**Low-profile rack-carrying AGV: product brief**

**Who and why**
- Small factories, warehouses and system integrators order it from our catalogue.
- They move racked goods by hand today. They want a low guided vehicle that drives under a rack, jacks it up and carries it away.

**Must fit**
- Racks with a clear opening 850 mm wide, and an underside 340 to 355 mm above the floor.
- Our 48 V, 20 A docks. Two sprung contacts, 58 mm apart one above the other and centred 131 mm up, meet the vehicle's left side, as seen from the front.
- Site Wi-Fi and our fleet software. No tape, codes or reflectors.

**Targets**
- Payload 500 kg, its centre within 100 mm of the deck's and up to 1.2 m above the floor.
- Lift 50 mm in at most 3 s; the highest rack's feet clear the floor by 15 mm or more.
- 1 m/s forwards, slopes of 1 degree, floor joints and sills up to 5 mm.
- Turns on the spot, unladen, within a 1.3 m circle.
- Own mass at most 300 kg, so that a small workshop hoist can lift it.
- Four hours' work per charge; recharged in two.
- One person changes the battery or a drive wheel in 30 minutes with hand tools.

**Environment and rules**
- Indoors, dry, dusty concrete, 5 to 40 °C.
- People walk in the same aisles: ISO 3691-4 applies.

**Business**
- 300 a year.
- Parts and assembly at most €7,000; list price about €13,000.
- We run a general metalworking and assembly shop. Local suppliers cast, forge, extrude, mould plastics and rubber, cut gears, print, coat and build circuit boards.

---

**1. The rack sets the envelope**

The lowest rack stands at 340 mm, so the lowered deck stands at 325. Raised by 50 it reaches 375, which lifts the highest rack (355) 20 mm off the floor. A width of 776 leaves 37 mm each side in the 850 opening. The length is 970: a 750 mm deck, with bays for sensors at the nose and the battery at the tail. The corners are rounded, so the vehicle sweeps a circle of about 1,150 mm.

**2. Loads to carry**

- I allow 244 kg for the vehicle: 744 kg laden, or 7.3 kN.
- The lift raises 500 kg plus about 38 kg of carrier and deck: 5.3 kN.
- Rolling at 2 % takes 146 N, and the slope 127 N.

**3. Keeping the driven wheels on the floor**

Two driven wheels on the middle line turn the vehicle on the spot, and four castors carry the corners. Steered drive units would need more motors for the same job. Six rigid wheels would let a driven wheel hang over a dip.

Sprung drive wheels are the usual cure. Laden, I want about 1,240 N on each, 2,480 N together. The empty vehicle weighs only 2,390 N, so such springs would lift it off its castors.

Instead, each driven wheel shares a rocking bogie with the front castor on its side. The pivot is 180 mm ahead of the axle, and the wheels' load rises with the payload. The bogie swings 2.2 degrees each way. From about 1 degree, when a driven wheel drops into a dip, a rubber buffer lets the nose down on the castor.

**4. Drive torque**

A 400 W servo gives 1.27 N·m. Through 25:1, less losses, that is 29 N·m at the wheel, or 322 N at its 90 mm radius. The pair gives 645 N against the 273 N needed on the slope. The 80 N·m peak gives 1,780 N, more than the tyres can grip with. The gearbox's own taper bearings carry the wheel. The tyre is 180 x 50 polyurethane.

**5. Lifting 5.3 kN inside a low body**

Four screw jacks need four motors kept in step, or a belt drive round the bay that the electrics need. The cost limit favours one motor and a linkage of flat plates.

- A crank pulls a rod, which turns the rear rocker. A tie rod turns the front rocker with it, and four links push the carrier up.
- The 80 mm lift arms swing 18.2 degrees either side of level: 2 x 80 x sin 18.2° = 50 mm.
- The rockers need 5.3 kN x 0.08 m = 420 N·m at mid-stroke. The 100 mm drive lever, 96 mm measured square to the rod, turns that into 4.4 kN in the rod, and the 32 mm crank into 140 N·m. The 200:1 gearbox is rated at 260 N·m, with a 750 W motor behind it.
- The lever's eye moves 62.5 of the crank's possible 64 mm, so both ends of travel lie near dead centre and the raised load hardly loads the gearing.
- At 90 degrees a second, the crank's 154 degrees take 1.7 s, or about 2 s with starting and stopping.

The rear right rocker bush also takes most of both rods' pull. I estimate 8.4 kN, or 21 MPa on 20 x 20 mm, so the rocker bushes are solid bronze with graphite plugs.

**6. Keeping the deck upright**

Four 25 mm hardened posts run in self-aligning ball bushings. Their fixings float 0.5 mm until tightened, so the welded carrier need not match the frame exactly. Lowered, the carrier lies on four adjustable screws instead of the linkage.

**7. A frame without tooling**

At 300 a year, casting patterns and press tools are hard to repay. The frame is laser-cut and bent S235, welded, with the critical seats machined afterwards. Two 10 mm webs carry the rockers. 

The deck is 10 mm aluminium, about 15 kg; in steel it would be 42 kg.

**8. Seeing ahead, feeling behind**

One safety laser scanner both navigates and guards the path, which saves a second unit. It looks through a 53 mm slot across the nose, with a view of about 200 degrees. Two ultrasonic safety sensors watch the tail, and contact strips wrap both ends. The price is slow reversing: 0.3 m/s with a clear view, otherwise 0.08 m/s.

**9. Power and leads**

The battery is 48 V, 30 Ah. Two copper contacts sit recessed in the left side, behind a blocking diode, so they are dead away from the dock.

Most leads from the tail run outside the webs, then under the rockers, many of them in trays. A sheet bridge carries others over the front rocker's tube. Each door's leads hang in a slack loop.

**10. Reaching things**

Nose and tail are hinged doors with quarter-turn latches. The battery slides out backwards. Each side panel is held by two screws, and behind it the drive module slides off its pivot pin.

**Making**

- Frame, brackets, arms and links: laser-cut, bent where needed; seats reamed or bored after welding.
- Pins, shafts, bosses, crank: turned; running surfaces hardened and ground.
- Covers: 1.5 to 3 mm sheet; large cut edges brushed where hands meet them.
- Tyres: moulded onto grooved, primed rims.
- Charging block and door ramps: milled acetal.
- Bought: motors, gearboxes, castors, bearings, battery, drives, safety controller, computer, sensors, hinges and latches.

**Assembly**

1. Weld, machine and coat the frame; fit trays and charging block.
2. Thread in the castor beams; fit pivot pins, castors and buffers.
3. Lower in the electrical plate, then the bench-built lift drive.
4. Lower the rockers, shim them and pin the rods.
5. Slide on the drive modules from the sides.
6. Fit the ball bushings and lower the carrier; set the rest screws, then tighten the posts.
7. Fit the remaining electrics and the battery; lay the cables.
8. Hang the doors, plug in their leads and test; fit top covers, deck and side panels.

**Check against the brief**

- Rack opening: met, 776 wide and 325 high.
- Lift: met, 50 mm in about 2 s, with 20 mm under the highest rack's feet.
- Payload: to be tested. The lift has torque to spare. Where the bogies can follow the floor, the worst castor carries about 250 of its 300 kg, braking included, but in a deeper dip a front castor can carry 300 kg or more. The brief's 5 mm only just brings the buffer into play, so the castors can stay if their load there proves sound; the manual rules out floors with deeper dips.
- Load 100 mm forward and 1.2 m up: the rear castors should stay down to roughly 1.4 to 1.5 m/s², against a 1 m/s² braking ramp. A bumper stop, at the tyres' full grip, can exceed that. With the deck raised and the vehicle going forwards, it must therefore keep to the ramp too; from 1 m/s that pushes anyone it touches for about 0.5 m, which has to be assessed. Backwards it keeps the full grip, as the contact strip has only 5 mm to give. To be tested.
- Speed and slope: met. The motors' 3,000 rpm through 25:1 gives 1.13 m/s against the 1 m/s asked, and the slope takes 273 of 645 N.
- Sills of 5 mm: missed from a standstill. The front castors need about 1,480 N against 1,490 N of grip at a friction of 0.6, and a load set to the rear leaves too little grip for the rear castors. Crossing at a roll is to be tested. Stopped by a sill, the vehicle must back off and take a run, at a speed still to be worked out.
- Turning circle: met, 1.15 m.
- Mass: 244 kg estimated, to be weighed.
- Four hours: to be tested. At about 275 W, 1,440 Wh lasts some 5 hours.
- Recharge: 30 Ah at 20 A is 1.5 hours; to be tested.
- Dock: met for position, with contacts 58 mm apart, centred at 131. They lie 12 mm inside the panel's face, so the dock's reach is to be tested.
- Wi-Fi, fleet software and navigation without markers: to be tested.
- Dust and temperature: to be tested. Wheel and castor bearings are sealed, and the link bushes run dry.
- 30-minute service: to be tested.
- ISO 3691-4: missed as drawn, the rest to be tested. The scanner looks out over 220 mm up and misses a person lying down; it must scan below 200 mm, which means rearranging the nose. The gap under the deck closes to 16 mm, which can trap a finger, so the speaker warns before and during each lowering, which still needs an assessment. A skirt round the deck, folding into those 16 mm, must also keep hands out; its folds and fixings are still to be worked out.
- Cost: not costed; parts and assembly must be priced against the €7,000 before release. The single scanner, single lift motor, bought castors and tool-free frame serve it.

A dead lift holds its load on the brake and cannot be lowered by hand, so the rack stays on the vehicle. That is still open: the lift motor needs a brake release and a hand drive that lets the load down under control.

The lower scanner, the skirt, the run at sills, the gentler bumper stop and the lift's hand lowering are not in the model below yet. They hold up its release, and so do the pricing and the assessments of the bumper's push and of the lowering deck.

design.py (build123d, millimetres) builds the pieces and their assembly, and ends with product, the parts list, where each made piece names the folder of its shop programs. Its other words: bodies: what moves as one, the first standing still; joins: how the copies of a body hold; joints: a tree, each at 0 in the pose drawn; stops: copies that meet at the end of a range; loops: pins that close a linkage; couples: gears, screws, belts and cables; rolls: how it runs on the floor; cables: drawn only; order: each copy with the way it comes from, and how far; show: about six seconds of the product at work; along: threaded on before the wire is fixed; bends: pressed aside as the other moves; carries: the load of its use; yearly: how many are made in a year; spec: the ratings, loads, sizes and flows of such a product; drives: what moves each axis; tools: tool points with their payload. Part 1 of 5:

FILE: design.py
"""Low-profile jacking AGV for 500 kg: differential drive, crank lift, laser navigation. The nose points to -y."""
from collections import Counter
from functools import cache
from math import acos, asin, atan2, cos, degrees, dist, radians, sin, tan

from build123d import *


def polar(r, angle, about=(0, 0)):
    return about[0] + r * cos(radians(angle)), about[1] + r * sin(radians(angle))


def circle_of(diameter, count, first=0, about=(0, 0)):
    return [polar(diameter / 2, first + 360 * k / count, about) for k in range(count)]


def four(a, b, about=(0, 0)):
    return [(about[0] + i * a, about[1] + j * b) for j in (-1, 1) for i in (-1, 1)]


# ---------------------------------------------------------------- sizes: body and deck
LENGTH, WIDTH, HEIGHT = 970, 776, 325
RAIL_W, RAIL_H, STRIP_W, STRIP_H = 8, 12, 5, 10
SIDE_X, NOSE_Y = WIDTH / 2 - RAIL_W - STRIP_W, LENGTH / 2 - RAIL_W - STRIP_W
CORNER_R, SKIRT_Z, TOP_Z = 100, 20, 296
CORNER_X, CORNER_Y = SIDE_X - CORNER_R, NOSE_Y - CORNER_R
SEAM_Y, SEAM_GAP, BUMPER_END = 320, 1, 328
COVER_T, DOOR_T = 2, 1.5
EDGE_BREAK = 0.3  # the cut edges of the large steel blanks are brushed on both faces
SKIRT_END_R = 2  # the doors' lower corners, which a hand meets when they are open
LEDGE_T = 3  # the doors' tops bear a person's foot
COVER_Y, DOOR_Y = SEAM_Y - SEAM_GAP / 2, SEAM_Y + SEAM_GAP / 2
SLOT_Z, BROW_Z, SLOT_END, NOTCH_X, NOTCH_Y = 220, 273, 341, 71, 388
WINDOW, WINDOW_W, WINDOW_H = (-78, 195), 58, 26
SONAR, SONAR_OPENING = (92, 193), 35
VENT_L, VENT_W, VENT_Z, VENT_PITCH, VENT_ROWS, VENT_ANGLE, VENT_STEP = 24, 4, 42, 10, 6, 42, 23
STOP_Z, CUP_D, CUP_FLOOR_R = 160, 60, 66
PANEL_HOLE = 22.3  # IEC 60947-5-1 panel cut-out
CONTROLS = {use: (x, 260) for use, x in (("release button", 120), ("key switch", 80), ("reset button", -40), ("start button", -80), ("charging socket", 200))}  # on the tail
TAIL_SENSORS, TAIL_SENSOR_HOLE, TAIL_SENSOR_L, TAIL_SENSOR_PROUD = [(-200, 125), (200, 125)], 18.5, 18, 5
AERIAL_AT, AERIAL_HOLE = (200, -405), 12.5  # on the tail's ledge
CHARGE_Y, CHARGE_Z, CHARGE_W, CHARGE_H = -269, 131, 42, 126
SIDE_SCREWS = [(-220, 188), (190, 108)]
COVER_SCREWS = [(x, y) for y in (-275, 275) for x in (-240, 0, 240)]
HINGE_Z, HINGE_H, HINGE_LEAF, HINGE_T, KNUCKLE_D, HINGE_PIN_D = (62, 236), 40, 17, 4, 11, 6
HINGE_HOLE_Y, HINGE_HOLE_Z, HINGE_X, FINIAL_H = 11.5, 13, SIDE_X + KNUCKLE_D / 2, 6
KNUCKLE_H, KNUCKLE_PLAY, KNUCKLE_LEAD, PIN_POINT = 18, 0.1, 0.5, 3
LATCH_AT, LATCH_FLATS, LATCH_HEAD_T, LATCH_L, HOOK_T, HOOK_W, LATCH_SQUARE = (355, 150), 20.1, 4, 16, 4, 5, 8  # a quarter-turn latch on the right of each door
CATCH_Y, CATCH_D, CATCH_L, CATCH_FIT = 312, 6, 20, 5.97  # the pin behind which its hook goes
BACKING_W, BACKING_T, BACKING_Z, DOOR_POST_Z = 14, 6, (38, 280), (38, 256)
SHIM_W, LEAF_PLAY, PIN_RELIEF = 16, 1, 8  # the left panel is notched round the hinges
DECK_W, DECK_L, DECK_R, DECK_T, MAT_T, MAT_INSET = 730, 750, 100, 10, 3, 1
MAT_W, MAT_L, MAT_R = DECK_W - 2 * MAT_INSET, DECK_L - 2 * MAT_INSET, DECK_R - MAT_INSET
DECK_Z = HEIGHT - MAT_T - DECK_T
DECK_SCREWS, DECK_CHAMFER = four(280, 120), 0.5
DOOR_SWING, STAY_PIVOT, STAY_PIN = 100, (-230, -313), (-90, -335)
STAY_W, STAY_T, STAY_HOLE, SHOULDER_D, SHOULDER_L = 20, 3, 8.4, 8, 4
STAY_PAD_L, STAY_PAD_W, STAY_PAD_T, STAY_LUG_T, STAY_SHIM_T = 120, 24, 10, 10, 0.3
LEDGE_Z = TOP_Z - LEDGE_T
STAY_Z = LEDGE_Z - STAY_PAD_T - SHOULDER_L
RAMP_X, RAMP_W, RAMP_Z, RAMP_NOSE, RAMP_L, RAMP_RISE, RAMP_R = 362, 20, (257, 286), 340, 10, 2.5, 6
RAMP_HOLES, RAMP_FACE = [(RAMP_X, 264), (RAMP_X, 276)], SEAM_Y + HINGE_HOLE_Y - BACKING_W / 2
DOOR_SWITCH_AT, SWITCH_LUG_Z, SWITCH_LUG_T, SWITCH_LUG_L, SWITCH_HOLE, SWITCH_GAP = (340, -330), 270, 8, 24, 12.5, 2

# ---------------------------------------------------------------- sizes: frame
BASE_Z, BASE_T, BASE_X, BASE_END_X, BASE_Y, BASE_R = 25, 8, SIDE_X - COVER_T, 350, 464, 65
FLOOR_Z = BASE_Z + BASE_T
WHEEL_NOTCH_X, WHEEL_NOTCH_Y = 265, 140
WEB_X, WEB_T, WEB_Y, WEB_TOP = 227, 10, 296, 224
OPENING_Y, OPENING_Z, WEB_GROMMETS = (-50, 137), (47, 165), [(-245, 180), (230, 85)]
BULK_T, BULK_R, BULK_X, BULK_FLANGE = 5, 6, 370, 40
BULK_Y = WEB_Y + BULK_T
GROMMET_HOLE, GROMMET_LIP = 54, 3
FRONT_GROMMETS, REAR_GROMMETS = [(-135, 200), (135, 200)], [(-315, 150), (315, 150)]
DOOR_GROMMETS, DOOR_GROMMET_HOLE = [(315, 260), (-140, 260)], 22  # as seen from behind
CASTOR_X, CASTOR_Y, CASTOR_H, CASTOR_D, CASTOR_TRAIL, CASTOR_PLATE_T, CASTOR_WELL = 260, 376, 105, 75, 24, 6, 142
CASTOR_HOLES = four(40, 40)
BRACKET_T, BRACKET_R, BRACKET_SPAN, BRACKET_END = 8, 10, 144, 428
SHELF_T, SHELF_Y, SPOT_D, SPOT_DEPTH = 10, 162, 64, 1
EYE_AT, EYE_THREAD, EYE_SHANK_L = (346, 232), 10, 17  # DIN 580 eye bolt; its ring may stop at any angle between carrier and side panel
SHELF_TOP = WEB_TOP + SHELF_T
POST_W, POST_T, DOOR_POST_W, PANEL_LUG_L = 24, 6, 18, 48
DECK_SWITCH_AT = (312, 247)  # under a corner of the carrier
BATTERY_STOP_T, BATTERY_STOP_W, BATTERY_STOP_L, BATTERY_HOOK_W, BATTERY_HOOK_L, BATTERY_STOP_HOLE = 10, 22, 80, 10, 30, 11  # its M6 screws leave it 2.5 each way
BATTERY_STOP_HOLES = [(BATTERY_STOP_W / 2, y) for y in (-68, -8)]  # from the battery's rear corner

# ---------------------------------------------------------------- sizes: bogies
# Each drive wheel shares a rocking bogie with the front castor on its side, so the two wheels carry 34 % of the weight laden, and grip with 1,490 N.
# The bogie follows a dip of 5 mm freely; beyond that a rubber buffer lets the body's nose down on the castor.
# Rated load: 500 kg, its centre within 100 mm of the deck's and 1.2 m above the floor at most. At that limit the rear castors stay down to 1.5 m/s2 (2.3 with the load centred);
# the drives brake at 1 m/s2, the spring brakes alone at 1.15. At rest they stay down until the load stands 275 mm ahead of the centre.
WHEEL_D, WHEEL_W, WHEEL_X, WHEEL_RATIO = 180, 50, 330, 25
AXLE_Z = WHEEL_D / 2
RIM_D, RIM_BORE, RIM_POCKET, RIM_WEB = 164, 104, 146, (11, 23)
RIM_HOLES = circle_of(122, 8, 22.5)
RIM_GROOVES, RIM_GROOVE_W, RIM_GROOVE_D = (8, 22, 36), 6, 159
PIN_D, PLAY, PRESS = 20, 0.04, 0.04
PIVOT_AT, PIVOT_D, BOGIE_SWING = (-180, 82), 30, 2.2
BOSS_D, BOSS_L, BOSS_X = 60, 34, 257
PIVOT_BUSH_D, PIVOT_BUSH_L, PIVOT_FLANGE_D, PIVOT_FLANGE_T = 38, 26, 46, 4  # ISO 2795 flanged bush
PIVOT_COLLAR_T, PIVOT_END_PLAY, PIVOT_SPIGOT_L, PIVOT_SCREW, PIVOT_TAP, CAP_D, CAP_T = 4, 0.5, BOSS_L - 1, 12, 26, 44, 8
BOGIE_HUB_D, BOGIE_HUB_L, BOGIE_HUB_X = 50, 90, BOSS_X + PIVOT_COLLAR_T + PIVOT_FLANGE_T
PIVOT_L = PIVOT_COLLAR_T + 2 * PIVOT_FLANGE_T + BOGIE_HUB_L + PIVOT_END_PLAY
CARRIER_X, CARRIER_T, CARRIER_R, CARRIER_BORE = 279, 12, 60, 84
CARRIER_HOLES = circle_of(100, 8, 22.5)
BEAM_X, BEAM_H, BEAM_RISE, BEAM_CRANK, LAP_HALF = CARRIER_X - CARRIER_T, 72, 39, (-50, -100), 52
LAP_BOLTS, LAP_DOWEL, DOWEL_SLOT_L = four(36, 22), (42, 0), 10
CASTOR_PLATE, CASTOR_PAD_T, BEAM_SLOT_W = 100, 10, 20
BUFFER_AT, BUFFER_D, BUFFER_H, BUFFER_GAP, BUFFER_LUG_W, BUFFER_LUG_T = (WEB_X + WEB_T / 2, -348), 40, 20, 3, 44, 12  # in line with the web
BUFFER_Z = CASTOR_H + CASTOR_PAD_T + BUFFER_GAP
HUB_X, HUB_SPIGOT = CARRIER_X + CARRIER_T, 20
WHEEL_SERVO = dict(frame=60, length=150, pilot=50, circle=70, screw=5, shaft=14, shaft_l=30)  # 60 mm servo flange
LIFT_SERVO = dict(frame=80, length=160, pilot=70, circle=90, screw=6, shaft=19, shaft_l=35)  # 80 mm servo flange
SERVO_FLANGE, SERVO_PLUG, ENCODER_AT, POWER_AT = 8, 14, 14, 39

# ---------------------------------------------------------------- sizes: lift
STROKE, LIFT_RATIO = 50, 200
BUSH_D, BUSH_L, BUSH_FLANGE_D, BUSH_FLANGE_T = 26, 17, 32, 3  # ISO 4379 flanged bush
TUBE_D, TUBE_BORE = 40, 24
ROCKER_Y, ROCKER_Z, ROCKER_X = (-102, 258), 160, 220.5
LIFT_ARM, TIE_ARM, DRIVE_ARM, THROW, DRIVE_ROD = 80, 60, 100, 32, 144
TIE_ROD = ROCKER_Y[1] - ROCKER_Y[0]
ARM_T, ARM_HUB_R, EYE_R, LINK_T, LINK_W, FORK_GAP, WRAP_D = 10, 30, 20, 15, 28, 16.2, 23
LINK_X, TIE_X, LUG_Y, LUG_Z, LUG_W = 195, 148, 180, 270, 70
LUG_PLATE_W, LUG_PLATE_L, LUG_PLATE_T, LUG_PLATE_HOLES = 48, 80, 10, [(0, -28), (0, 28)]
SWING = degrees(asin(STROKE / 2 / LIFT_ARM))
LIFT_ANGLE, TIE_ANGLE, DRIVE_ANGLE = 180 + SWING, 100 + SWING, 255 + SWING
CRANK_AT, CRANK_X, CRANK_T, CRANK_D, CRANK_HUB_D, CRANK_HUB_L = (95, 108), 103, 28, 108, 60, 21
CRANK_BORE, KEY_W, KEY_TOP, KEY_L = 32, 10, 19.3, 45  # DIN 6885 key 10 x 8 x 45 on a 32 mm shaft
BALL_D, BALL_W, BALL_RING_W, BIG_END_R = 35, 16, 12, 28  # GE20 spherical plain bearing
BALL_FIT = 34.97  # its seat in the drive rod, a press fit for the ISO 12240 ring
PIN_HEAD_D, PIN_HEAD_T, KEEPER_R, PULLER_TAP, PIN_TAIL, ROOT_R = 42, 4, 16, 12, 3, 0.5
PIN_L = FORK_GAP + 2 * ARM_T + 1
GROOVE_D, GROOVE_W, CLIP_T = 19, 1.3, 1.2  # DIN 471 groove for a 20 mm shaft
CRANK_COLLAR = TIE_X - BALL_W / 2 - CRANK_X - CRANK_T
CRANK_SHANK, CRANK_WASHER_D, CRANK_WASHER_T, CRANK_SCREW = 24, 38, 8, 12  # DIN 332 centre thread of a 32 mm shaft
STUB_D, STUB_T, STUB_SEAT_D, STUB_JOURNAL_L = 54, 6, 26, 24
SHAFT_SHIM_T, END_FLOAT = 2, 0.2  # shims of 0 to 4 take up 2 either way in each web's place
STUB_X = WEB_X + WEB_T + SHAFT_SHIM_T
STUB_SEAT_L = STUB_X - ROCKER_X - BUSH_FLANGE_T - END_FLOAT
STUB_L = STUB_SEAT_L + STUB_JOURNAL_L
STUB_HOLES = circle_of(38, 4, 45)
FACE_X, FACE_T, FACE_HALF, FACE_TOP, FACE_BORE = 76, 15, 96, 70, 80
FACE_HOLES = circle_of(104, 8, 22.5)
GEARBOX_D, GEARBOX_L = 120, 146
LIFT_FOOT_T, LIFT_FOOT_X, LIFT_FOOT_HALF = 12, (-23, 105), 100
LIFT_BOLTS = [(x, CRANK_AT[0] + y) for y in (-87, 87) for x in (-8, 24, 56)]
LIFT_DOWELS = [(8, CRANK_AT[0] + y) for y in (-87, 87)]
GUSSET_T, GUSSET_Y, GUSSET_L, GUSSET_H = 8, 68, 80, 55
FLAG_T, FLAG_R, FLAG_W, FLAG_HUB_R, FLAG_BORE, SWITCH_R = 3, 88, 16, 47, CRANK_HUB_D + 1, 80
FLAG_HOLES = circle_of(78, 2, 90)
PAN_X, PAN_Y, PAN_H, PAN_T, PAN_R, PAN_WINDOW, PAN_PLAY = 320, 255, 68, 6, 8, (336, 446), 3
PAN_CORNER, PAN_CORNER_L = PAN_T + PAN_R + 2, PAN_H - PAN_T - PAN_R
GUIDE_X, GUIDE_Y, GUIDE_D, GUIDE_L, GUIDE_SPIGOT_D, GUIDE_SPIGOT_L, SPIGOT_TAP = 280, 200, 25, 140, 16, 28, 17
SOCKET_D, SOCKET_L, SOCKET_RECESS_D, SOCKET_RECESS = 40, 35, 28, 6
SOCKET_BORE = GUIDE_SPIGOT_D + 1  # the posts float 0.5 each way and are tightened where their bushings put them
STUD_NECK, STUD_HEAD, STUD_L, STUD_TAP, STUD_BORE = 16, 22, 36, 17, 23
LOCK_DEPTH, LOCK_L, LOCK_TIP, LOCK_HOLE = 24, 12, 0.6, 10
BUSHING_D, BUSHING_L, BUSHING_FLANGE_D, BUSHING_FLANGE_T = 40, 59, 62, 8  # LMF25UU
BUSHING_HOLES = circle_of(51, 4, 45)
REST_AT, REST_HEAD = (256, PAN_Y - PAN_T / 2), 7.5
LEAD_IN, END_WASHER_T, STOP_WASHER_T, WIDE_WASHER_T = 0.5, 4, 3, 1.6


def heading(a, b):
    return degrees(atan2(b[1] - a[1], b[0] - a[0]))


def crank_angle(eye):
    """The crank's angle at which the drive rod reaches the drive lever's eye."""
    far = dist(CRANK_AT, eye)
    return heading(CRANK_AT, eye) + degrees(acos((THROW ** 2 + far ** 2 - DRIVE_ROD ** 2) / (2 * THROW * far)))


ROCKERS = [(y, ROCKER_Z) for y in ROCKER_Y]
LIFT_EYES = [polar(LIFT_ARM, LIFT_ANGLE, at) for at in ROCKERS]
TIE_EYES = [polar(TIE_ARM, TIE_ANGLE, at) for at in ROCKERS]
LUG_EYES = [(-LUG_Y, LUG_Z), (LUG_Y, LUG_Z)]
DRIVE_EYE = polar(DRIVE_ARM, DRIVE_ANGLE, ROCKERS[1])
LIFT_LINK = dist(LIFT_EYES[0], LUG_EYES[0])
CRANK_LOW = crank_angle(DRIVE_EYE)
CRANK_TURN = crank_angle(polar(DRIVE_ARM, DRIVE_ANGLE - 2 * SWING, ROCKERS[1])) - CRANK_LOW
CRANK_EYE = polar(THROW, CRANK_LOW, CRANK_AT)
SWITCH_HOLES = [polar(SWITCH_R, 90 + way * CRANK_TURN / 2) for way in (-1, 1)]
FLAG_ANGLE = 90 - CRANK_TURN / 2 - CRANK_LOW

# ---------------------------------------------------------------- sizes: electrics and sensors
PLATE_X, PLATE_Y, PLATE_T = (-166, 130), (-226, -8), 8  # every unit and screw on it stands under the carrier's window, clear of the rocker
PLATE_TOP = FLOOR_Z + PLATE_T
PLATE_BOLTS = [(-140, -130), (110, -130), (-20, -205), (-8, -20)]
UNIT_FOOT, SOCKET_H = 3, 8
DRIVES_AT, BLOCK_AT = [(-95, -205), (55, -205), (55, -165)], (-95, -165)
CONTACTORS, PRECHARGE_AT, CONTROLLER_AT, GYRO_AT = [(20, -45), (65, -45)], (105, -45), (-65, -42.5), (-75, 15)
DIODE_AT, BRIDGE_X, BRIDGE_Y, BRIDGE_Z, BRIDGE_T, BRIDGE_LEG = (-20, -130), (-125, 100), (-143, -127, -79), 187, 2, 30
BRIDGE_HOLES = [(BRIDGE_X[0] + BRIDGE_LEG / 2, -137), (BRIDGE_X[1] - BRIDGE_LEG / 2, -137)]
RAIL_L, RAIL_HOLES = 68, [(-24, 0), (24, 0)]
ROW_FOOT, CONTACTOR_FOOT, CONVERTER_FOOT, GYRO_FOOT = [(0, -64), (0, 64)], [(-28, 0), (28, 0)], four(30, 40), [(-26, 0), (26, 0)]
UNIT_SCREWS = [(x - v, y + u) for places, foot in ((DRIVES_AT + [BLOCK_AT], ROW_FOOT), (CONTACTORS + [PRECHARGE_AT], CONTACTOR_FOOT)) for x, y in places for u, v in foot]
UNIT_SCREWS += [(DIODE_AT[0] + u, DIODE_AT[1] + v) for u, v in CONTACTOR_FOOT]
RAIL_SCREWS = [(CONTROLLER_AT[0] - v, CONTROLLER_AT[1] + u) for u, v in RAIL_HOLES]
CONVERTER_AT, WALL_RAIL_AT, FUSES_AT, RELEASE_AT = (210, 185), (292, 245), (275, 245), (305, 245)
TRAY_X, TRAY_W, TRAY_H, TRAY_L, TRAY_T = 196, 48, 16, 440, 1.5
TRAY_TIES, TRAY_TIE_W, TRAY_TIE_H, TIE_T, TIE_W = (-130, 70, 150), 42, 16, 1.2, 4.8
TRAY_HOLES = [(-14, y) for y in (-180, 0, 180)]
BATTERY_W, BATTERY_L, BATTERY_H = 300, 150, 210
BATTERY_Y, BATTERY_TOP = BULK_Y + BATTERY_L / 2, FLOOR_Z + BATTERY_H
CLAMP_W, CLAMP_L, CLAMP_H, CLAMP_T, CLAMP_TRAVEL = 200, 60, 34, 3, 6
CLAMP_HOLES = [(x, 22) for x in (-75, 0, 75)]
FOAM_W, FOAM_L, FOAM_T, FOAM_SQUEEZE = 180, 40, 6, 2
CLAMP_Z = BATTERY_TOP + FOAM_T - FOAM_SQUEEZE
FUSE_AT, ISOLATOR_AT, FUSE_FOOT, ISOLATOR_FOOT = (-240, 220), (-240, 165), [(-62, 0), (62, 0)], [(0, -32), (0, 32)]
COMPUTER_AT, COMPUTER_FOOT = (0, 105), four(98, 40)
BOARD_AT, BOARD_W, BOARD_L, BOARD_T, STANDOFF_H = (-255, 215), 150, 90, 1.6, 10
BOARD_HOLES = four(BOARD_W / 2 - 5, BOARD_L / 2 - 5) + [(0, -25), (0, 25)]
BOARD_PLUGS = dict(zip(["supply", "request", "speaker", "bus in", "bus out", "lowered", "raised", "sonar", "start", "status"], [(x, y) for y in (35, -35) for x in (-50, -25, 0, 25, 50)]))
DOCK_PLUG, DOCK_PITCH = (57.5, 0), 7.92  # the outer two pins of a three-way JST VH
SCANNER_Y, SCANNER_W, SCANNER_H, SCANNER_HOOD_D, SCANNER_HOOD_H = -412, 84, 70, 76, 44
SCANNER_HOLES = four(32, 32)
TABLE_Z, TABLE_T, TABLE_X, TABLE_FOOT, TABLE_L = 152, 4, 138, 30, 96
TABLE_BOLTS = four(TABLE_X + 18, 30)
SENSOR_Y, SENSOR_T, SENSOR_W, SENSOR_H, SENSOR_FOOT = -24, 2, 76, 62, 34
SENSOR_X = (-88, 94)
SENSOR_HOLES = [(-26, 22), (26, 22)]
CAMERA_HOLES = [(-22, 0), (22, 0)]
SPEAKER_FOOT = four(30, 30)
SOUND_HOLES = [(0, 0), *circle_of(36, 6)]
BLOCK_DEPTH, BLOCK_W, BLOCK_H, BLOCK_RECESS, BLOCK_R = 40, 2 * (WEB_Y + CHARGE_Y), 140, 22, 4
BLOCK_BOLTS = [(29, -55), (29, 55)]
CONTACT_W, CONTACT_H, CONTACT_T, CONTACT_Z, CONTACT_PITCH = 30, 46, 12, 29, 24
CONTACT_HOLES = [(0, -CONTACT_PITCH / 2), (0, CONTACT_PITCH / 2)]
SLEEVE_D, SLEEVE_HOLE = 10, 10.2
TIE_BORE, TIE_STANDOFF, CLIP_BORE, CLIP_STANDOFF = 28, 23.5, 16, 9.5
NOSE_CLIPS, WALL_CLIPS = [(x, 125) for x in (-230, 0, 230)], [(x, DOOR_GROMMETS[0][1]) for x in (-210, -50, 110)]

PITCH = {3: 0.5, 4: 0.7, 5: 0.8, 6: 1, 8: 1.25, 10: 1.5, 12: 1.75}
CLEAR = {3: 3.4, 4: 4.5, 5: 5.5, 6: 6.6, 8: 9, 10: 11, 12: 13.5}
DOWEL_FIT, DOWEL_SLIP = 7.97, 8.05
UP = (Align.CENTER, Align.CENTER, Align.MIN)


def shifted(points, by):
    return [(x + by[0], y + by[1]) for x, y in points]


BASE_M8, BASE_M4 = LIFT_BOLTS, shifted(SPEAKER_FOOT, (0, SCANNER_Y)) + shifted(GYRO_FOOT, GYRO_AT)
BASE_M6 = [(way * (BATTERY_W / 2 + x), BULK_Y + BATTERY_L + y) for way in (1, -1) for x, y in BATTERY_STOP_HOLES]
BASE_M5 = PLATE_BOLTS + shifted(TABLE_BOLTS, (0, SCANNER_Y)) + [(way * (TRAY_X + x), y) for way in (1, -1) for x, y in TRAY_HOLES]
BASE_TAPS = {8: BASE_M8, 6: BASE_M6, 5: BASE_M5, 4: BASE_M4}
FRONT_UNIT_SCREWS = shifted(COMPUTER_FOOT, COMPUTER_AT)
REAR_UNIT_SCREWS = [(-x, z) for x, z in shifted(FUSE_FOOT, FUSE_AT) + shifted(ISOLATOR_FOOT, ISOLATOR_AT) + shifted([(v, u) for u, v in CONVERTER_FOOT], CONVERTER_AT)]
WALL_RAIL_SCREWS = [(-x, z) for x, z in shifted(RAIL_HOLES, WALL_RAIL_AT)]
FRONT_TAPS = {3: shifted(BOARD_HOLES, BOARD_AT), 4: FRONT_UNIT_SCREWS + RAMP_HOLES, 5: [(x - BASE_X, CHARGE_Z + z) for x, z in BLOCK_BOLTS]}
REAR_TAPS = {4: REAR_UNIT_SCREWS + WALL_RAIL_SCREWS + [(-x, z) for x, z in RAMP_HOLES], 5: shifted(CLAMP_HOLES, (0, CLAMP_Z))}


# ---------------------------------------------------------------- sketches and cutters
def outline(*corners):
    """A polygon; a corner's third number is its radius."""
    with BuildSketch() as s:
        Polygon(*[c[:2] for c in corners], align=None)
        for x, y, r in (c for c in corners if len(c) > 2 and c[2]):
            fillet(s.vertices().sort_by_distance((x, y, 0))[0], r)
    return s.sketch


def sheet_section(path, t, r):
    """The section of a bent sheet of thickness t that lies to the left of the path, with inside radius r."""
    points = [Vector(p) for p in path]
    lefts = [(b - a).normalized().rotate(Axis.Z, 90) for a, b in zip(points, points[1:])]
    near, far = [], []
    for p, a, b in zip(points, lefts[:1] + lefts, lefts + lefts[-1:]):
        q, turn = p + (a + b) * (t / (1 + a.dot(b))), round(a.cross(b).Z, 6)
        radii = (0, 0) if not turn else (r + t, r) if turn > 0 else (r, r + t)
        near.append((p.X, p.Y, radii[0]))
        far.append((q.X, q.Y, radii[1]))
    return outline(*near, *far[::-1])


def lever(length, r0, r1):
    """Two circles, at the origin and at (length, 0), and their common tangents."""
    a = degrees(acos((r0 - r1) / length))
    with BuildSketch() as s:
        with BuildLine():
            hub = ThreePointArc(polar(r0, a), (-r0, 0), polar(r0, -a))
            eye = ThreePointArc(polar(r1, -a, (length, 0)), (length + r1, 0), polar(r1, a, (length, 0)))
            Line(hub @ 1, eye @ 0)
            Line(eye @ 1, hub @ 0)
        make_face()
    return s.sketch


def half_section(*profile):
    """A turned profile of (radius, z) points, ready to revolve about z."""
    return Plane.XZ * outline(*profile)


@cache
def cutter(*profile):
    with BuildPart() as p:
        revolve(half_section(*profile), Axis.Z)
    return p.part


def turned(*profile):
    with BuildPart() as p:
        revolve(half_section(*profile), Axis.Z)
    return p.part


def ring(outside, bore, length):
    with BuildPart() as p:
        with BuildSketch():
            Circle(outside / 2)
            Circle(bore / 2, mode=Mode.SUBTRACT)
        extrude(amount=length)
    return p.part


def holes(points, d, plane=Plane.XY, depth=None):
    with Locations(plane), Locations(*points):
        Hole(d / 2, depth)


def sunk_holes(points, d, mouth, plane, depth=60):
    """Holes with a 90 degree countersink or lead-in of diameter mouth, drilled into the plane."""
    tool = cutter((0, 0), (mouth / 2, 0), (d / 2, (d - mouth) / 2), (d / 2, -depth), (0, -depth))
    with Locations(plane), Locations(*points):
        add(tool, mode=Mode.SUBTRACT)


def bores(points, d, plane, depth=60):
    sunk_holes(points, d, d + 2 * LEAD_IN, plane, depth)


def through_bore(at, d, t):
    """A bore through a plate of thickness t, with a lead-in at both mouths."""
    bores([at], d, top(t))
    bores([(at[0], -at[1])], d, UNDERSIDE)


def dowel_slot(at, angle, t):
    """Takes the second of two locating pins, and leaves their distance free."""
    with BuildSketch() as s:
        SlotOverall(DOWEL_SLOT_L, DOWEL_SLIP, rotation=angle)
    return extrude(Pos(*at) * s.sketch, t, mode=Mode.PRIVATE)


def tap_drill_depth(d, depth):
    return depth + 3 * PITCH[d]


def blind_taps(points, d, depth, plane):
    core, floor = (d - PITCH[d]) / 2, -tap_drill_depth(d, depth)
    tool = cutter((0, 0), (d / 2, 0), (d / 2, -depth), (core, -depth), (core, floor), (0, floor - core * tan(radians(20))))
    with Locations(plane), Locations(*points):
        add(tool, mode=Mode.SUBTRACT)


def break_edges(sheet, t, size):
    """Chamfers the outline and the openings of a sheet of thickness t, on both its faces; size 0 leaves them as cut."""
    if size:
        faces = [face for face in sheet.faces() if face.area > 0.6 * t * sum(wire.length for wire in face.wires())]
        rims = Counter(edge for face in faces for edge in face.edges())
        chamfer([edge for edge, sides in rims.items() if sides == 1], size)


def top(z):
    return Plane.XY.offset(z)


UNDERSIDE = Plane((0, 0, 0), (1, 0, 0), (0, 0, -1))


# ---------------------------------------------------------------- frame
def make_base_plate(edge=EDGE_BREAK):
    half = [(BASE_END_X, -BASE_Y, BASE_R), (BASE_END_X, -BULK_Y - 6, 6), (BASE_X, -BULK_Y - 6, 6), (BASE_X, -WHEEL_NOTCH_Y, 10), (WHEEL_NOTCH_X, -WHEEL_NOTCH_Y, 10)]
    side = half + [(x, -y, r) for x, y, r in half[::-1]]
    with BuildPart() as p:
        extrude(outline(*side, *[(-x, -y, r) for x, y, r in side]), BASE_T)
        holes(four(CASTOR_X, CASTOR_Y), CASTOR_WELL)
        holes(shifted(SOUND_HOLES, (0, SCANNER_Y)), 10)
        break_edges(p, BASE_T, edge)
        for d, points in BASE_TAPS.items():
            sunk_holes([(x, -y) for x, y in points], d, d + 2 * EDGE_BREAK, UNDERSIDE)
        bores(LIFT_DOWELS, DOWEL_FIT, top(BASE_T))
    return p.part


STUB_SCREWS = [at for rocker in ROCKERS for at in shifted(STUB_HOLES, rocker)]


def make_web():
    with BuildPart() as p:
        with BuildSketch():
            with Locations((0, (FLOOR_Z + WEB_TOP) / 2)):
                Rectangle(2 * WEB_Y, WEB_TOP - FLOOR_Z)
            with Locations((sum(OPENING_Y) / 2, sum(OPENING_Z) / 2)):  # the wheel motor swings in it, and the lift motor is drawn out through it
                RectangleRounded(OPENING_Y[1] - OPENING_Y[0], OPENING_Z[1] - OPENING_Z[0], 10, mode=Mode.SUBTRACT)
        extrude(amount=WEB_T)
        holes(WEB_GROMMETS, GROMMET_HOLE)
        bores(ROCKERS, STUB_SEAT_D, top(WEB_T))
        bores([(y, -z) for y, z in ROCKERS], STUB_SEAT_D, UNDERSIDE)
        holes(STUB_SCREWS, 5)
        holes([PIVOT_AT], BOSS_D + 0.3)
    return p.part


BULK_FLANGE_TAPS = [(x, y + BULK_Y) for x, y in COVER_SCREWS if y < 0]


def bulkhead(grommets, taps):
    under_cover = TOP_Z - COVER_T
    with BuildPart() as p:
        extrude(Plane.YZ * sheet_section([(BULK_FLANGE, under_cover), (0, under_cover), (0, FLOOR_Z)], BULK_T, BULK_R), BULK_X, both=True)
        holes(grommets, GROMMET_HOLE, Plane.XZ)
        for d, points in taps.items():
            holes(points, d, Plane.XZ)
        holes(BULK_FLANGE_TAPS, 5, top(under_cover), 2 * BULK_T)
    return p.part


def make_front_bulkhead():
    """The castor beams pass through two slots, whose ends stop the bogies."""
    wall, swing = bulkhead(FRONT_GROMMETS, FRONT_TAPS), radians(BOGIE_SWING)
    low, high = (PIVOT_AT[1] + (BEAM_RISE + way * BEAM_H / 2) / cos(swing) + way * (BULK_Y + PIVOT_AT[0]) * tan(swing) for way in (-1, 1))
    with BuildPart() as p:
        add(wall)
        with BuildSketch(Plane.XZ):
            with Locations(*[(way * (BEAM_X + CARRIER_T / 2), (low + high) / 2) for way in (-1, 1)]):
                RectangleRounded(BEAM_SLOT_W, high - low, 3)
        extrude(amount=-BULK_T, mode=Mode.SUBTRACT)
    return p.part


def make_rear_bulkhead():
    wall = bulkhead(REAR_GROMMETS, REAR_TAPS)
    with BuildPart() as p:
        add(wall)
        holes(DOOR_GROMMETS, DOOR_GROMMET_HOLE, Plane.XZ)
    return p.part


def make_buffer_lug():
    wall, half = -BULK_Y - BUFFER_AT[1], BUFFER_LUG_W / 2
    with BuildPart() as p:
        extrude(outline((-half, -half, 12), (half, -half, 12), (half, wall), (-half, wall)), BUFFER_LUG_T)
        holes([(0, 0)], CLEAR[8])
    return p.part


def make_castor_bracket():
    x, leg = BRACKET_SPAN / 2, FLOOR_Z - CASTOR_H
    with BuildPart() as p:
        section = sheet_section([(-x, leg), (-x, 0), (x, 0), (x, leg)], BRACKET_T, BRACKET_R)
        extrude(Plane.XZ.offset(CASTOR_Y - BRACKET_END) * section, BRACKET_END - BULK_Y)
        holes(CASTOR_HOLES, 8)
    return p.part


def make_shelf():
    seat = (GUIDE_X, GUIDE_Y)
    with BuildPart() as p:
        extrude(outline((WEB_X, SHELF_Y, 3), (BASE_X, SHELF_Y, 5), (BASE_X, WEB_Y, 3), (WEB_X, WEB_Y)), SHELF_T)
        holes([seat], SPOT_D, top(SHELF_T), SPOT_DEPTH)
        bores([seat], BUSHING_D, top(SHELF_T - SPOT_DEPTH))
        holes(shifted(BUSHING_HOLES, seat), 5)
        holes([REST_AT, DECK_SWITCH_AT], 12)
        holes([EYE_AT], EYE_THREAD)
    return p.part


def make_mirrored_shelf():
    shelf = mirror(make_shelf(), Plane.YZ)
    with BuildPart() as p:
        add(shelf)
    return p.part


POST_TAPS, PANEL_LUG_TAPS = [(0, SIDE_SCREWS[1][1] - FLOOR_Z)], [(0, SIDE_SCREWS[0][1] - WEB_TOP)]


def make_panel_post():
    with BuildPart() as p:
        Box(POST_W, WEB_TOP - FLOOR_Z, POST_T, align=(Align.CENTER, Align.MIN, Align.MIN))
        holes(POST_TAPS, 6)
    return p.part


def make_panel_lug():
    """Hangs from a front shelf, and leaves the way to the pivot boss free for the cutter and for the drive module."""
    with BuildPart() as p:
        Box(POST_W, PANEL_LUG_L, POST_T, align=(Align.CENTER, Align.MAX, Align.MIN))
        holes(PANEL_LUG_TAPS, 6)
    return p.part


HINGE_HOLE_HEIGHTS = [z + way * HINGE_HOLE_Z for z in HINGE_Z for way in (-1, 1)]
BACKING_TAPS = [(0, z) for z in HINGE_HOLE_HEIGHTS]
DOOR_POST_Y = BULK_Y + DOOR_POST_W / 2
DOOR_POST_TAPS = shifted(BACKING_TAPS, (SEAM_Y - HINGE_HOLE_Y - DOOR_POST_Y, 0))
CATCH_HOLE = (CATCH_Y - DOOR_POST_Y, LATCH_AT[1])


def make_door_post():
    """One piece for both sides: it takes two hinges on the left, and the latch's pin on the right."""
    with BuildPart() as p:
        with Locations((0, sum(DOOR_POST_Z) / 2)):
            Box(DOOR_POST_W, DOOR_POST_Z[1] - DOOR_POST_Z[0], POST_T, align=UP)
        holes(DOOR_POST_TAPS, 4)
        holes([CATCH_HOLE], CATCH_FIT)
    return p.part


def make_stay_lug():
    wall, half = -BULK_Y - STAY_PIVOT[1], STAY_PAD_W / 2
    with BuildPart() as p:
        extrude(outline((-half, -half, 6), (half, -half, 6), (half, wall), (-half, wall)), STAY_LUG_T)
        holes([(0, 0)], 6)
    return p.part


def make_pivot_boss():
    r, bore, c = BOSS_D / 2, PIVOT_D / 2, LEAD_IN
    return turned((bore, -BOSS_L), (r, -BOSS_L), (r, 0), (bore + c, 0), (bore, -c))


def make_battery_stop():
    """Its origin is a rear corner of the battery. It is pushed against the pack that is fitted, and screwed down there."""
    w, back, hook = BATTERY_STOP_W, BATTERY_HOOK_W, BATTERY_HOOK_L
    with BuildPart() as p:
        extrude(outline((0, 0, 3), (0, -BATTERY_STOP_L, 3), (w, -BATTERY_STOP_L, 3), (w, back, 6), (-hook, back, 3), (-hook, 0, 3)), BATTERY_STOP_T / 2, both=True)
        holes(BATTERY_STOP_HOLES, BATTERY_STOP_HOLE)
    return p.part


# ---------------------------------------------------------------- bogie
LAP_AT = (PIVOT_AT[0], PIVOT_AT[1] - AXLE_Z)
CARRIER_DOWEL = (LAP_AT[0] + LAP_DOWEL[0], LAP_AT[1])


def make_wheel_carrier():
    with BuildPart() as p:
        with BuildSketch() as s:
            with Locations((LAP_AT[0] - LAP_HALF, LAP_AT[1])):
                RectangleRounded(LAP_HALF - LAP_AT[0], BEAM_H, 8, align=(Align.MIN, Align.CENTER))
            Circle(CARRIER_R)
            fillet([v for v in s.vertices() if v.X < -1 and abs(Vector(v).length - CARRIER_R) < 0.01], 20)
        extrude(amount=CARRIER_T)
        through_bore((0, 0), CARRIER_BORE, CARRIER_T)
        holes(CARRIER_HOLES, CLEAR[6])
        holes([LAP_AT], BOGIE_HUB_D + 0.3)
        holes(shifted(LAP_BOLTS, LAP_AT), CLEAR[10])
        through_bore(CARRIER_DOWEL, DOWEL_FIT, CARRIER_T)
    return p.part


def make_bogie_hub():
    """Welded through the wheel carrier; its inner end is the castor beam's pilot."""
    seat, r, c = PIVOT_BUSH_D / 2, (BOGIE_HUB_D - 2 * PLAY) / 2, LEAD_IN
    end = [(seat, c), (seat + c, 0), (r - c, 0), (r, c)]
    return turned(*end, *[(x, BOGIE_HUB_L - z) for x, z in end[::-1]])


def make_castor_beam():
    """Its origin is the pivot. It is cranked up through the bulkhead and over the castor."""
    half, (first, second) = BEAM_H / 2, BEAM_CRANK
    near, far = (-CASTOR_Y - PIVOT_AT[0] + way * CASTOR_PLATE / 2 for way in (1, -1))
    seat = CASTOR_H + CASTOR_PAD_T - PIVOT_AT[1]
    with BuildPart() as p:
        extrude(outline((LAP_HALF + 4, -half, 8), (LAP_HALF + 4, half, 8), (first, half, 20), (second, BEAM_RISE + half, 20), (near, BEAM_RISE + half, 20), (far, seat + 12, 5), (far, seat),
                        (near, seat), (near + 10, BEAM_RISE - half, 5), (second, BEAM_RISE - half, 20), (first, -half, 20)), CARRIER_T)
        through_bore((0, 0), BOGIE_HUB_D, CARRIER_T)
        add(dowel_slot(LAP_DOWEL, 0, CARRIER_T), mode=Mode.SUBTRACT)
        holes(LAP_BOLTS, 10)
    return p.part


def make_castor_pad():
    with BuildPart() as p:
        with BuildSketch():
            RectangleRounded(CASTOR_PLATE + 4, CASTOR_PLATE, 8)
        extrude(amount=CASTOR_PAD_T)
        holes(CASTOR_HOLES, 8)
    return p.part


def make_pivot_pin():
    """The inner cap draws its collar against the boss; the outer cap keeps the bogie on."""
    r, collar = (PIVOT_D - PLAY) / 2, PIVOT_FLANGE_D / 2
    with BuildPart() as p:
        revolve(half_section((0, -PIVOT_SPIGOT_L), (r - 1, -PIVOT_SPIGOT_L), (r, 1 - PIVOT_SPIGOT_L), (r, 0, ROOT_R), (collar, 0), (collar, PIVOT_COLLAR_T), (r, PIVOT_COLLAR_T, ROOT_R),
                             (r, PIVOT_L - 1), (r - 1, PIVOT_L), (0, PIVOT_L)), Axis.Z)
        for end in (top(PIVOT_L), UNDERSIDE.offset(PIVOT_SPIGOT_L)):
            blind_taps([(0, 0)], PIVOT_SCREW, PIVOT_TAP, end)
    return p.part


def make_pivot_cap():
    return sunk_disc(CAP_D, CAP_T, PIVOT_SCREW)


def tread_seat():
    """The rim's outside, with the grooves that lock the tyre on."""
    r, root = RIM_D / 2, RIM_GROOVE_D / 2
    return [(r, 0), *(corner for z in RIM_GROOVES for corner in ((r, z), (root, z), (root, z + RIM_GROOVE_W), (r, z + RIM_GROOVE_W))), (r, WHEEL_W)]


def make_rim():
    bore, pocket, c = RIM_BORE / 2, RIM_POCKET / 2, LEAD_IN
    seat, face = RIM_WEB
    with BuildPart() as p:
        revolve(half_section((pocket + c, 0), *tread_seat(), (pocket + c, WHEEL_W), (pocket, WHEEL_W - c), (pocket, face), (bore + c, face), (bore, face - c),
                             (bore, seat + c), (bore + c, seat), (pocket, seat), (pocket, c)), Axis.Z)
        holes(RIM_HOLES, CLEAR[6])
    return p.part


TYRE_EDGE = 3


def make_tyre():
    with BuildPart() as p:
        revolve(half_section((WHEEL_D / 2, 0, TYRE_EDGE), (WHEEL_D / 2, WHEEL_W, TYRE_EDGE), *tread_seat()[::-1]), Axis.Z)
    return p.part


# ---------------------------------------------------------------- lift
def make_lift_foot():
    with BuildPart() as p:
        with BuildSketch():
            with Locations((sum(LIFT_FOOT_X) / 2, CRANK_AT[0])):
                RectangleRounded(LIFT_FOOT_X[1] - LIFT_FOOT_X[0], 2 * LIFT_FOOT_HALF, 8)
        extrude(amount=LIFT_FOOT_T)
        holes(LIFT_BOLTS, CLEAR[8])
        bores([(x, -y) for x, y in LIFT_DOWELS[:1]], DOWEL_SLIP, UNDERSIDE)
        add(dowel_slot(LIFT_DOWELS[1], 90, LIFT_FOOT_T), mode=Mode.SUBTRACT)
    return p.part


def make_lift_face():
    low = FLOOR_Z + LIFT_FOOT_T - CRANK_AT[1]
    with BuildPart() as p:
        extrude(outline((-FACE_HALF, low), (FACE_HALF, low), (FACE_HALF, FACE_TOP, 45), (-FACE_HALF, FACE_TOP, 45)), FACE_T)
        bores([(0, 0)], FACE_BORE, UNDERSIDE)
        sunk_holes(FACE_HOLES, CLEAR[8], 2.24 * 8, top(FACE_T))
        holes(SWITCH_HOLES, 12)
    return p.part


def make_lift_gusset():
    with BuildPart() as p:
        extrude(outline((0, 8), (0, GUSSET_H), (-10, GUSSET_H), (-GUSSET_L, 10), (-GUSSET_L, 0), (-8, 0)), GUSSET_T)
    return p.part


FLAG_TAP = 10


def make_crank():
    """A disc whose hub reaches back into the lift face, so that it covers the whole key."""
    r, hub = CRANK_D / 2, CRANK_HUB_D / 2
    with BuildPart() as p:
        revolve(half_section((0, -CRANK_HUB_L), (hub - LEAD_IN, -CRANK_HUB_L), (hub, LEAD_IN - CRANK_HUB_L), (hub, 0), (r, 0), (r, CRANK_T), (0, CRANK_T)), Axis.Z)
        bores([(0, 0)], CRANK_BORE, UNDERSIDE.offset(CRANK_HUB_L))
        bores([(THROW, 0)], PIN_D, top(CRANK_T), CRANK_SHANK + 1)
        Box(KEY_TOP, KEY_W, 2 * CRANK_T, align=(Align.MAX, Align.CENTER, Align.CENTER), mode=Mode.SUBTRACT)
        blind_taps(FLAG_HOLES, 5, FLAG_TAP, UNDERSIDE)
    return p.part


def clip_end(r, groove_z, way):
    """The end of a pin from its circlip groove on; way is +1 if the end points up."""
    g, end = GROOVE_D / 2, groove_z + way * (GROOVE_W + PIN_TAIL)
    return [(r, groove_z), (g, groove_z), (g, groove_z + way * GROOVE_W), (r, groove_z + way * GROOVE_W), (r, end - way), (r - 1, end), (0, end)]


CRANK_PIN_GRIP, COLLAR_D = CRANK_COLLAR + BALL_W + 0.1, 24


def make_crank_pin():
    shank, r = (PIN_D + PRESS) / 2, (PIN_D - PLAY) / 2
    with BuildPart() as p:
        revolve(half_section((0, -CRANK_SHANK), (shank - 1, -CRANK_SHANK), (shank, 1 - CRANK_SHANK), (shank, 0, ROOT_R), (COLLAR_D / 2, 0), (COLLAR_D / 2, CRANK_COLLAR),
                             (r, CRANK_COLLAR, ROOT_R), *clip_end(r, CRANK_PIN_GRIP, 1)), Axis.Z)
    return p.part


def sunk_disc(d, t, screw_d):
    with BuildPart() as p:
        Cylinder(d / 2, t, align=UP)
        chamfer(p.edges().sort_by(Axis.Z)[-1], LEAD_IN)
        sunk_holes([(0, 0)], CLEAR[screw_d], 2.24 * screw_d, top(t))
    return p.part


def make_crank_washer():
    return sunk_disc(CRANK_WASHER_D, CRANK_WASHER_T, CRANK_SCREW)


def make_switch_flag():
    with BuildPart() as p:
        with BuildSketch():
            Circle(FLAG_HUB_R)
            with Locations(polar(FLAG_R / 2, FLAG_ANGLE)):
                RectangleRounded(FLAG_R, FLAG_W, 2, rotation=FLAG_ANGLE)
        extrude(amount=FLAG_T)
        holes([(0, 0)], FLAG_BORE)
        holes(FLAG_HOLES, CLEAR[5])
    return p.part


def make_rocker_tube():
    """40 x 8 tube with a reamed seat for a flanged bush at each end."""
    seat, r, bore, c = BUSH_D / 2, TUBE_D / 2, TUBE_BORE / 2, LEAD_IN
    end = [(bore, BUSH_L + 4.5), (seat, BUSH_L + 4), (seat, c), (seat + c, 0), (r - c, 0), (r, c)]
    with BuildPart() as p:
        revolve(half_section(*end, *[(x, 2 * ROCKER_X - z) for x, z in end[::-1]]), Axis.Z)
    return p.part


def keeper_holes(*eyes):
    return [polar(length - KEEPER_R, angle) for length, angle in eyes]


def arm(*eyes):
    """A plate that is welded on a rocker tube, with an eye at each (length, angle)."""
    shapes = [Rot(0, 0, angle) * lever(length, ARM_HUB_R, EYE_R) for length, angle in eyes]
    with BuildPart() as p:
        for shape in shapes:
            extrude(shape, ARM_T)
        holes([(0, 0)], TUBE_D + 0.3)
        bores([polar(*eye) for eye in eyes], PIN_D, top(ARM_T))
        holes(keeper_holes(*eyes), 5)
    return p.part


LEVER_EYES = [(TIE_ARM, 0), (DRIVE_ARM, TIE_ANGLE - DRIVE_ANGLE)]


def make_lift_arm():
    return arm((LIFT_ARM, 0))


def make_tie_arm():
    return arm((TIE_ARM, 0))


def make_drive_lever():
    return arm(*LEVER_EYES)

def link(length):
    with BuildPart() as p:
        with BuildSketch() as s:
            Rectangle(length, LINK_W, align=(Align.MIN, Align.CENTER))
            with Locations((0, 0), (length, 0)):
                Circle(EYE_R)
            fillet([v for v in s.vertices() if abs(abs(v.Y) - LINK_W / 2) < 0.01], EYE_R)
        extrude(amount=LINK_T)
        bores([(0, 0), (length, 0)], WRAP_D, top(LINK_T))
    return p.part


def make_lift_link():
    return link(LIFT_LINK)


def make_tie_rod():
    return link(TIE_ROD)


BALL_SEAT, BALL_SHOULDER_D = (LINK_T + BALL_RING_W) / 2, 32


def make_drive_rod():
    with BuildPart() as p:
        extrude(lever(DRIVE_ROD, BIG_END_R, EYE_R), LINK_T)
        holes([(0, 0)], BALL_SHOULDER_D)
        bores([(0, 0)], BALL_FIT, top(LINK_T), BALL_SEAT)
        bores([(DRIVE_ROD, 0)], WRAP_D, top(LINK_T))
    return p.part


def make_link_pin():
    """It slides in by hand. One screw through its head keeps it in and from turning; an M8 screw draws it out."""
    r, head = (PIN_D - PLAY) / 2, PIN_HEAD_D / 2
    with BuildPart() as p:
        revolve(half_section((0, PIN_HEAD_T), (head - LEAD_IN, PIN_HEAD_T), (head, PIN_HEAD_T - LEAD_IN), (head, 0), (r, 0, ROOT_R), (r, 1 - PIN_L), (r - 1, -PIN_L), (0, -PIN_L)), Axis.Z)
        holes([(-KEEPER_R, 0)], CLEAR[5])
        blind_taps([(0, 0)], 8, PULLER_TAP, top(PIN_HEAD_T))
    return p.part


def make_short_shaft():
    """Its hardened shoulder takes the rocker's thrust."""
    r, seat, flange, shoulder = (PIN_D - PLAY) / 2, (STUB_SEAT_D - PLAY) / 2, STUB_D / 2, -STUB_SEAT_L
    with BuildPart() as p:
        revolve(half_section((0, STUB_T), (flange - LEAD_IN, STUB_T), (flange, STUB_T - LEAD_IN), (flange, 0), (seat, 0, ROOT_R), (seat, shoulder + LEAD_IN), (seat - LEAD_IN, shoulder),
                             (r, shoulder, ROOT_R), (r, 1 - STUB_L), (r - 1, -STUB_L), (0, -STUB_L)), Axis.Z)
        sunk_holes(STUB_HOLES, CLEAR[5], 2.24 * 5, top(STUB_T))
    return p.part


def make_shaft_shim():
    """Stacked from sheets of 0.5 to 2 until the rocker lies midway under the carrier and floats 0.2 to 0.7; drawn as one"""
    with BuildPart() as p:
        with BuildSketch():
            Circle(STUB_D / 2)
        extrude(amount=SHAFT_SHIM_T)
        holes([(0, 0)], STUB_SEAT_D + 1.5)
        holes(STUB_HOLES, CLEAR[5])
    return p.part


LOCK_HOLES = [(y, -LOCK_DEPTH) for x, y in DECK_SCREWS if x > 0]
LUG_SCREWS = [at for lug in four(LINK_X, LUG_Y) for at in shifted(LUG_PLATE_HOLES, lug)]


def make_carrier_pan():
    flat_x, flat_y = PAN_X - PAN_CORNER, PAN_Y - PAN_CORNER
    with BuildPart() as p:
        for plane, half, reach in ((Plane.XZ, PAN_X, flat_y), (Plane.YZ, PAN_Y, flat_x)):
            extrude(plane * sheet_section([(half, -PAN_H), (half, 0), (-half, 0), (-half, -PAN_H)], PAN_T, PAN_R), reach, both=True)
        with BuildSketch():
            RectangleRounded(*PAN_WINDOW, 10)
        extrude(amount=-PAN_T, mode=Mode.SUBTRACT)
        holes(four(GUIDE_X, GUIDE_Y), SOCKET_RECESS_D)
        holes(DECK_SCREWS, STUD_BORE + 1)
        holes(LOCK_HOLES, LOCK_HOLE, Plane.YZ)
        sunk_holes(LUG_SCREWS, CLEAR[6], 2.24 * 6, Plane.XY, PAN_T)
    return p.part


def make_pan_corner():
    """Closes the gap between two flanges, where a finger would be sheared."""
    with BuildPart() as p:
        Box(PAN_CORNER, PAN_CORNER, PAN_CORNER_L, align=UP)
    return p.part


LOCK_Z = SOCKET_L + PAN_T - LOCK_DEPTH


def make_stud_socket():
    r, bore, c = SOCKET_D / 2, STUD_BORE / 2, LEAD_IN
    with BuildPart() as p:
        revolve(half_section((bore, 0), (r - c, 0), (r, c), (r, SOCKET_L), (bore + c, SOCKET_L), (bore, SOCKET_L - c)), Axis.Z)
        holes([(0, LOCK_Z)], 8, Plane.YZ.offset(r), r)
    return p.part


STUD_CONE = LOCK_DEPTH + 4 - 2 * LOCK_TIP


def make_deck_stud():
    """Hangs under the deck. A set screw, nipped to 2 N m, bears on its cone and draws the deck down."""
    neck, head = STUD_NECK / 2, STUD_HEAD / 2
    with BuildPart() as p:
        revolve(half_section((0, 0), (neck, 0), (neck, -STUD_CONE), (head, neck - head - STUD_CONE), (head, 2 - STUD_L), (head - 2, -STUD_L), (0, -STUD_L)), Axis.Z)
        blind_taps([(0, 0)], 8, STUD_TAP, Plane.XY)
    return p.part


def make_carrier_lug():
    high = DECK_Z - PAN_T - LUG_PLATE_T - LUG_Z
    with BuildPart() as p:
        with BuildSketch():
            Circle(EYE_R)
            Polygon(polar(EYE_R, -34), (LUG_W / 2, high - 10), (LUG_W / 2, high), (-LUG_W / 2, high), (-LUG_W / 2, high - 10), polar(EYE_R, 214), align=None)
        extrude(amount=ARM_T)
        bores([(0, 0)], PIN_D, top(ARM_T))
        holes([(0, KEEPER_R)], 5)
    return p.part


def make_lug_plate():
    """Two lugs are welded to it and reamed on the bench; the fork is then screwed under the pan."""
    with BuildPart() as p:
        with BuildSketch():
            RectangleRounded(LUG_PLATE_W, LUG_PLATE_L, 4)
        extrude(amount=LUG_PLATE_T)
        holes(LUG_PLATE_HOLES, 6)
    return p.part


def make_post_socket():
    r, bore, recess, c = SOCKET_D / 2, SOCKET_BORE / 2, SOCKET_RECESS_D / 2, LEAD_IN
    with BuildPart() as p:
        revolve(half_section((bore, c), (bore + c, 0), (r, 0), (r, SOCKET_L), (recess, SOCKET_L), (recess, SOCKET_L - SOCKET_RECESS), (bore, SOCKET_L - SOCKET_RECESS)), Axis.Z)
    return p.part


def make_guide_post():
    """A ground shaft that hangs from z = 0, with a spigot above it that is tapped M8."""
    r, s, end = (GUIDE_D - PLAY) / 2, (GUIDE_SPIGOT_D - PLAY) / 2, GUIDE_SPIGOT_L
    with BuildPart() as p:
        revolve(half_section((0, -GUIDE_L), (r - 1, -GUIDE_L), (r, 1 - GUIDE_L), (r, -LEAD_IN), (r - LEAD_IN, 0), (s, 0), (s, end - LEAD_IN), (s - LEAD_IN, end), (0, end)), Axis.Z)
        blind_taps([(0, 0)], 8, SPIGOT_TAP, top(end))
    return p.part


# ---------------------------------------------------------------- deck and covers
def make_deck(edge=DECK_CHAMFER):
    with BuildPart() as p:
        with BuildSketch():
            RectangleRounded(DECK_W, DECK_L, DECK_R)
        extrude(amount=DECK_T)
        break_edges(p, DECK_T, edge)
        sunk_holes(DECK_SCREWS, CLEAR[8], 2.24 * 8, top(DECK_T))
    return p.part


def make_deck_mat():
    with BuildPart() as p:
        with BuildSketch():
            RectangleRounded(MAT_W, MAT_L, MAT_R)
        extrude(amount=MAT_T)
    return p.part


OPENING_X = PAN_X + PAN_PLAY  # the carrier rises between the panels' flanges and the top covers


def make_right_panel(edge=EDGE_BREAK):
    with BuildPart() as p:
        extrude(Plane.XZ * sheet_section([(SIDE_X, SKIRT_Z), (SIDE_X, TOP_Z), (OPENING_X, TOP_Z)], COVER_T, COVER_T), COVER_Y, both=True)
        holes(SIDE_SCREWS, CLEAR[6], Plane.YZ)
        break_edges(p, COVER_T, edge)
    return p.part


def make_left_panel(edge=EDGE_BREAK):
    panel = mirror(make_right_panel(edge=0), Plane.YZ)
    with BuildPart() as p:
        add(panel)
        with BuildSketch(Plane.YZ.offset(-SIDE_X)):
            with Locations((CHARGE_Y, CHARGE_Z)):
                RectangleRounded(CHARGE_W, CHARGE_H, 1)
            with Locations(*[(way * SEAM_Y, z) for way in (-1, 1) for z in HINGE_Z]):
                RectangleRounded(2 * (HINGE_LEAF + LEAF_PLAY), HINGE_H + 2 * LEAF_PLAY, 2)
                Rectangle(KNUCKLE_D + LEAF_PLAY, HINGE_H + 2 * PIN_RELIEF)
        extrude(amount=COVER_T, mode=Mode.SUBTRACT)
        break_edges(p, COVER_T, edge)
    return p.part


def make_top_cover():
    """Lies under the deck"""
    near = PAN_Y + PAN_PLAY
    with BuildPart() as p:
        with BuildSketch():
            with Locations((0, (near + COVER_Y) / 2)):
                RectangleRounded(2 * OPENING_X - SEAM_GAP, COVER_Y - near, 2)
        extrude(amount=COVER_T)
        holes([(x, y) for x, y in COVER_SCREWS if y > 0], CLEAR[6])
    return p.part


SHIM_Y = SEAM_Y - HINGE_LEAF + SHIM_W / 2


def make_hinge_shim():
    """Brings a leaf out to the side panel's face"""
    with BuildPart() as p:
        with BuildSketch():
            RectangleRounded(SHIM_W, HINGE_H, 2)
        extrude(amount=COVER_T)
        holes([(SHIM_Y - SEAM_Y + HINGE_HOLE_Y, z) for z in (-HINGE_HOLE_Z, HINGE_HOLE_Z)], CLEAR[4])
    return p.part


DOOR_AXIS = (-HINGE_X, -SEAM_Y)
STAY_SHUT = dist(STAY_PIVOT, STAY_PIN)
STAY_OPEN = dist(STAY_PIVOT, polar(dist(DOOR_AXIS, STAY_PIN), heading(DOOR_AXIS, STAY_PIN) - DOOR_SWING, DOOR_AXIS))


def make_door_stay():
    """The end of its slot stops the door"""
    first, last = STAY_SHUT - 3, STAY_OPEN - (STAY_HOLE - SHOULDER_D) / 2
    with BuildPart() as p:
        with BuildSketch():
            with Locations((last / 2, 0)):
                SlotCenterToCenter(last, STAY_W)
            with Locations(((first + last) / 2, 0)):
                SlotCenterToCenter(last - first, STAY_HOLE, mode=Mode.SUBTRACT)
        extrude(amount=STAY_T)
        holes([(0, 0)], STAY_HOLE)
    return p.part


def make_stay_pad():
    """Spreads the stay's pull into the door's top"""
    with BuildPart() as p:
        with BuildSketch():
            RectangleRounded(STAY_PAD_L, STAY_PAD_W, 6)
        extrude(amount=STAY_PAD_T)
        holes([(0, 0)], 6)
    return p.part
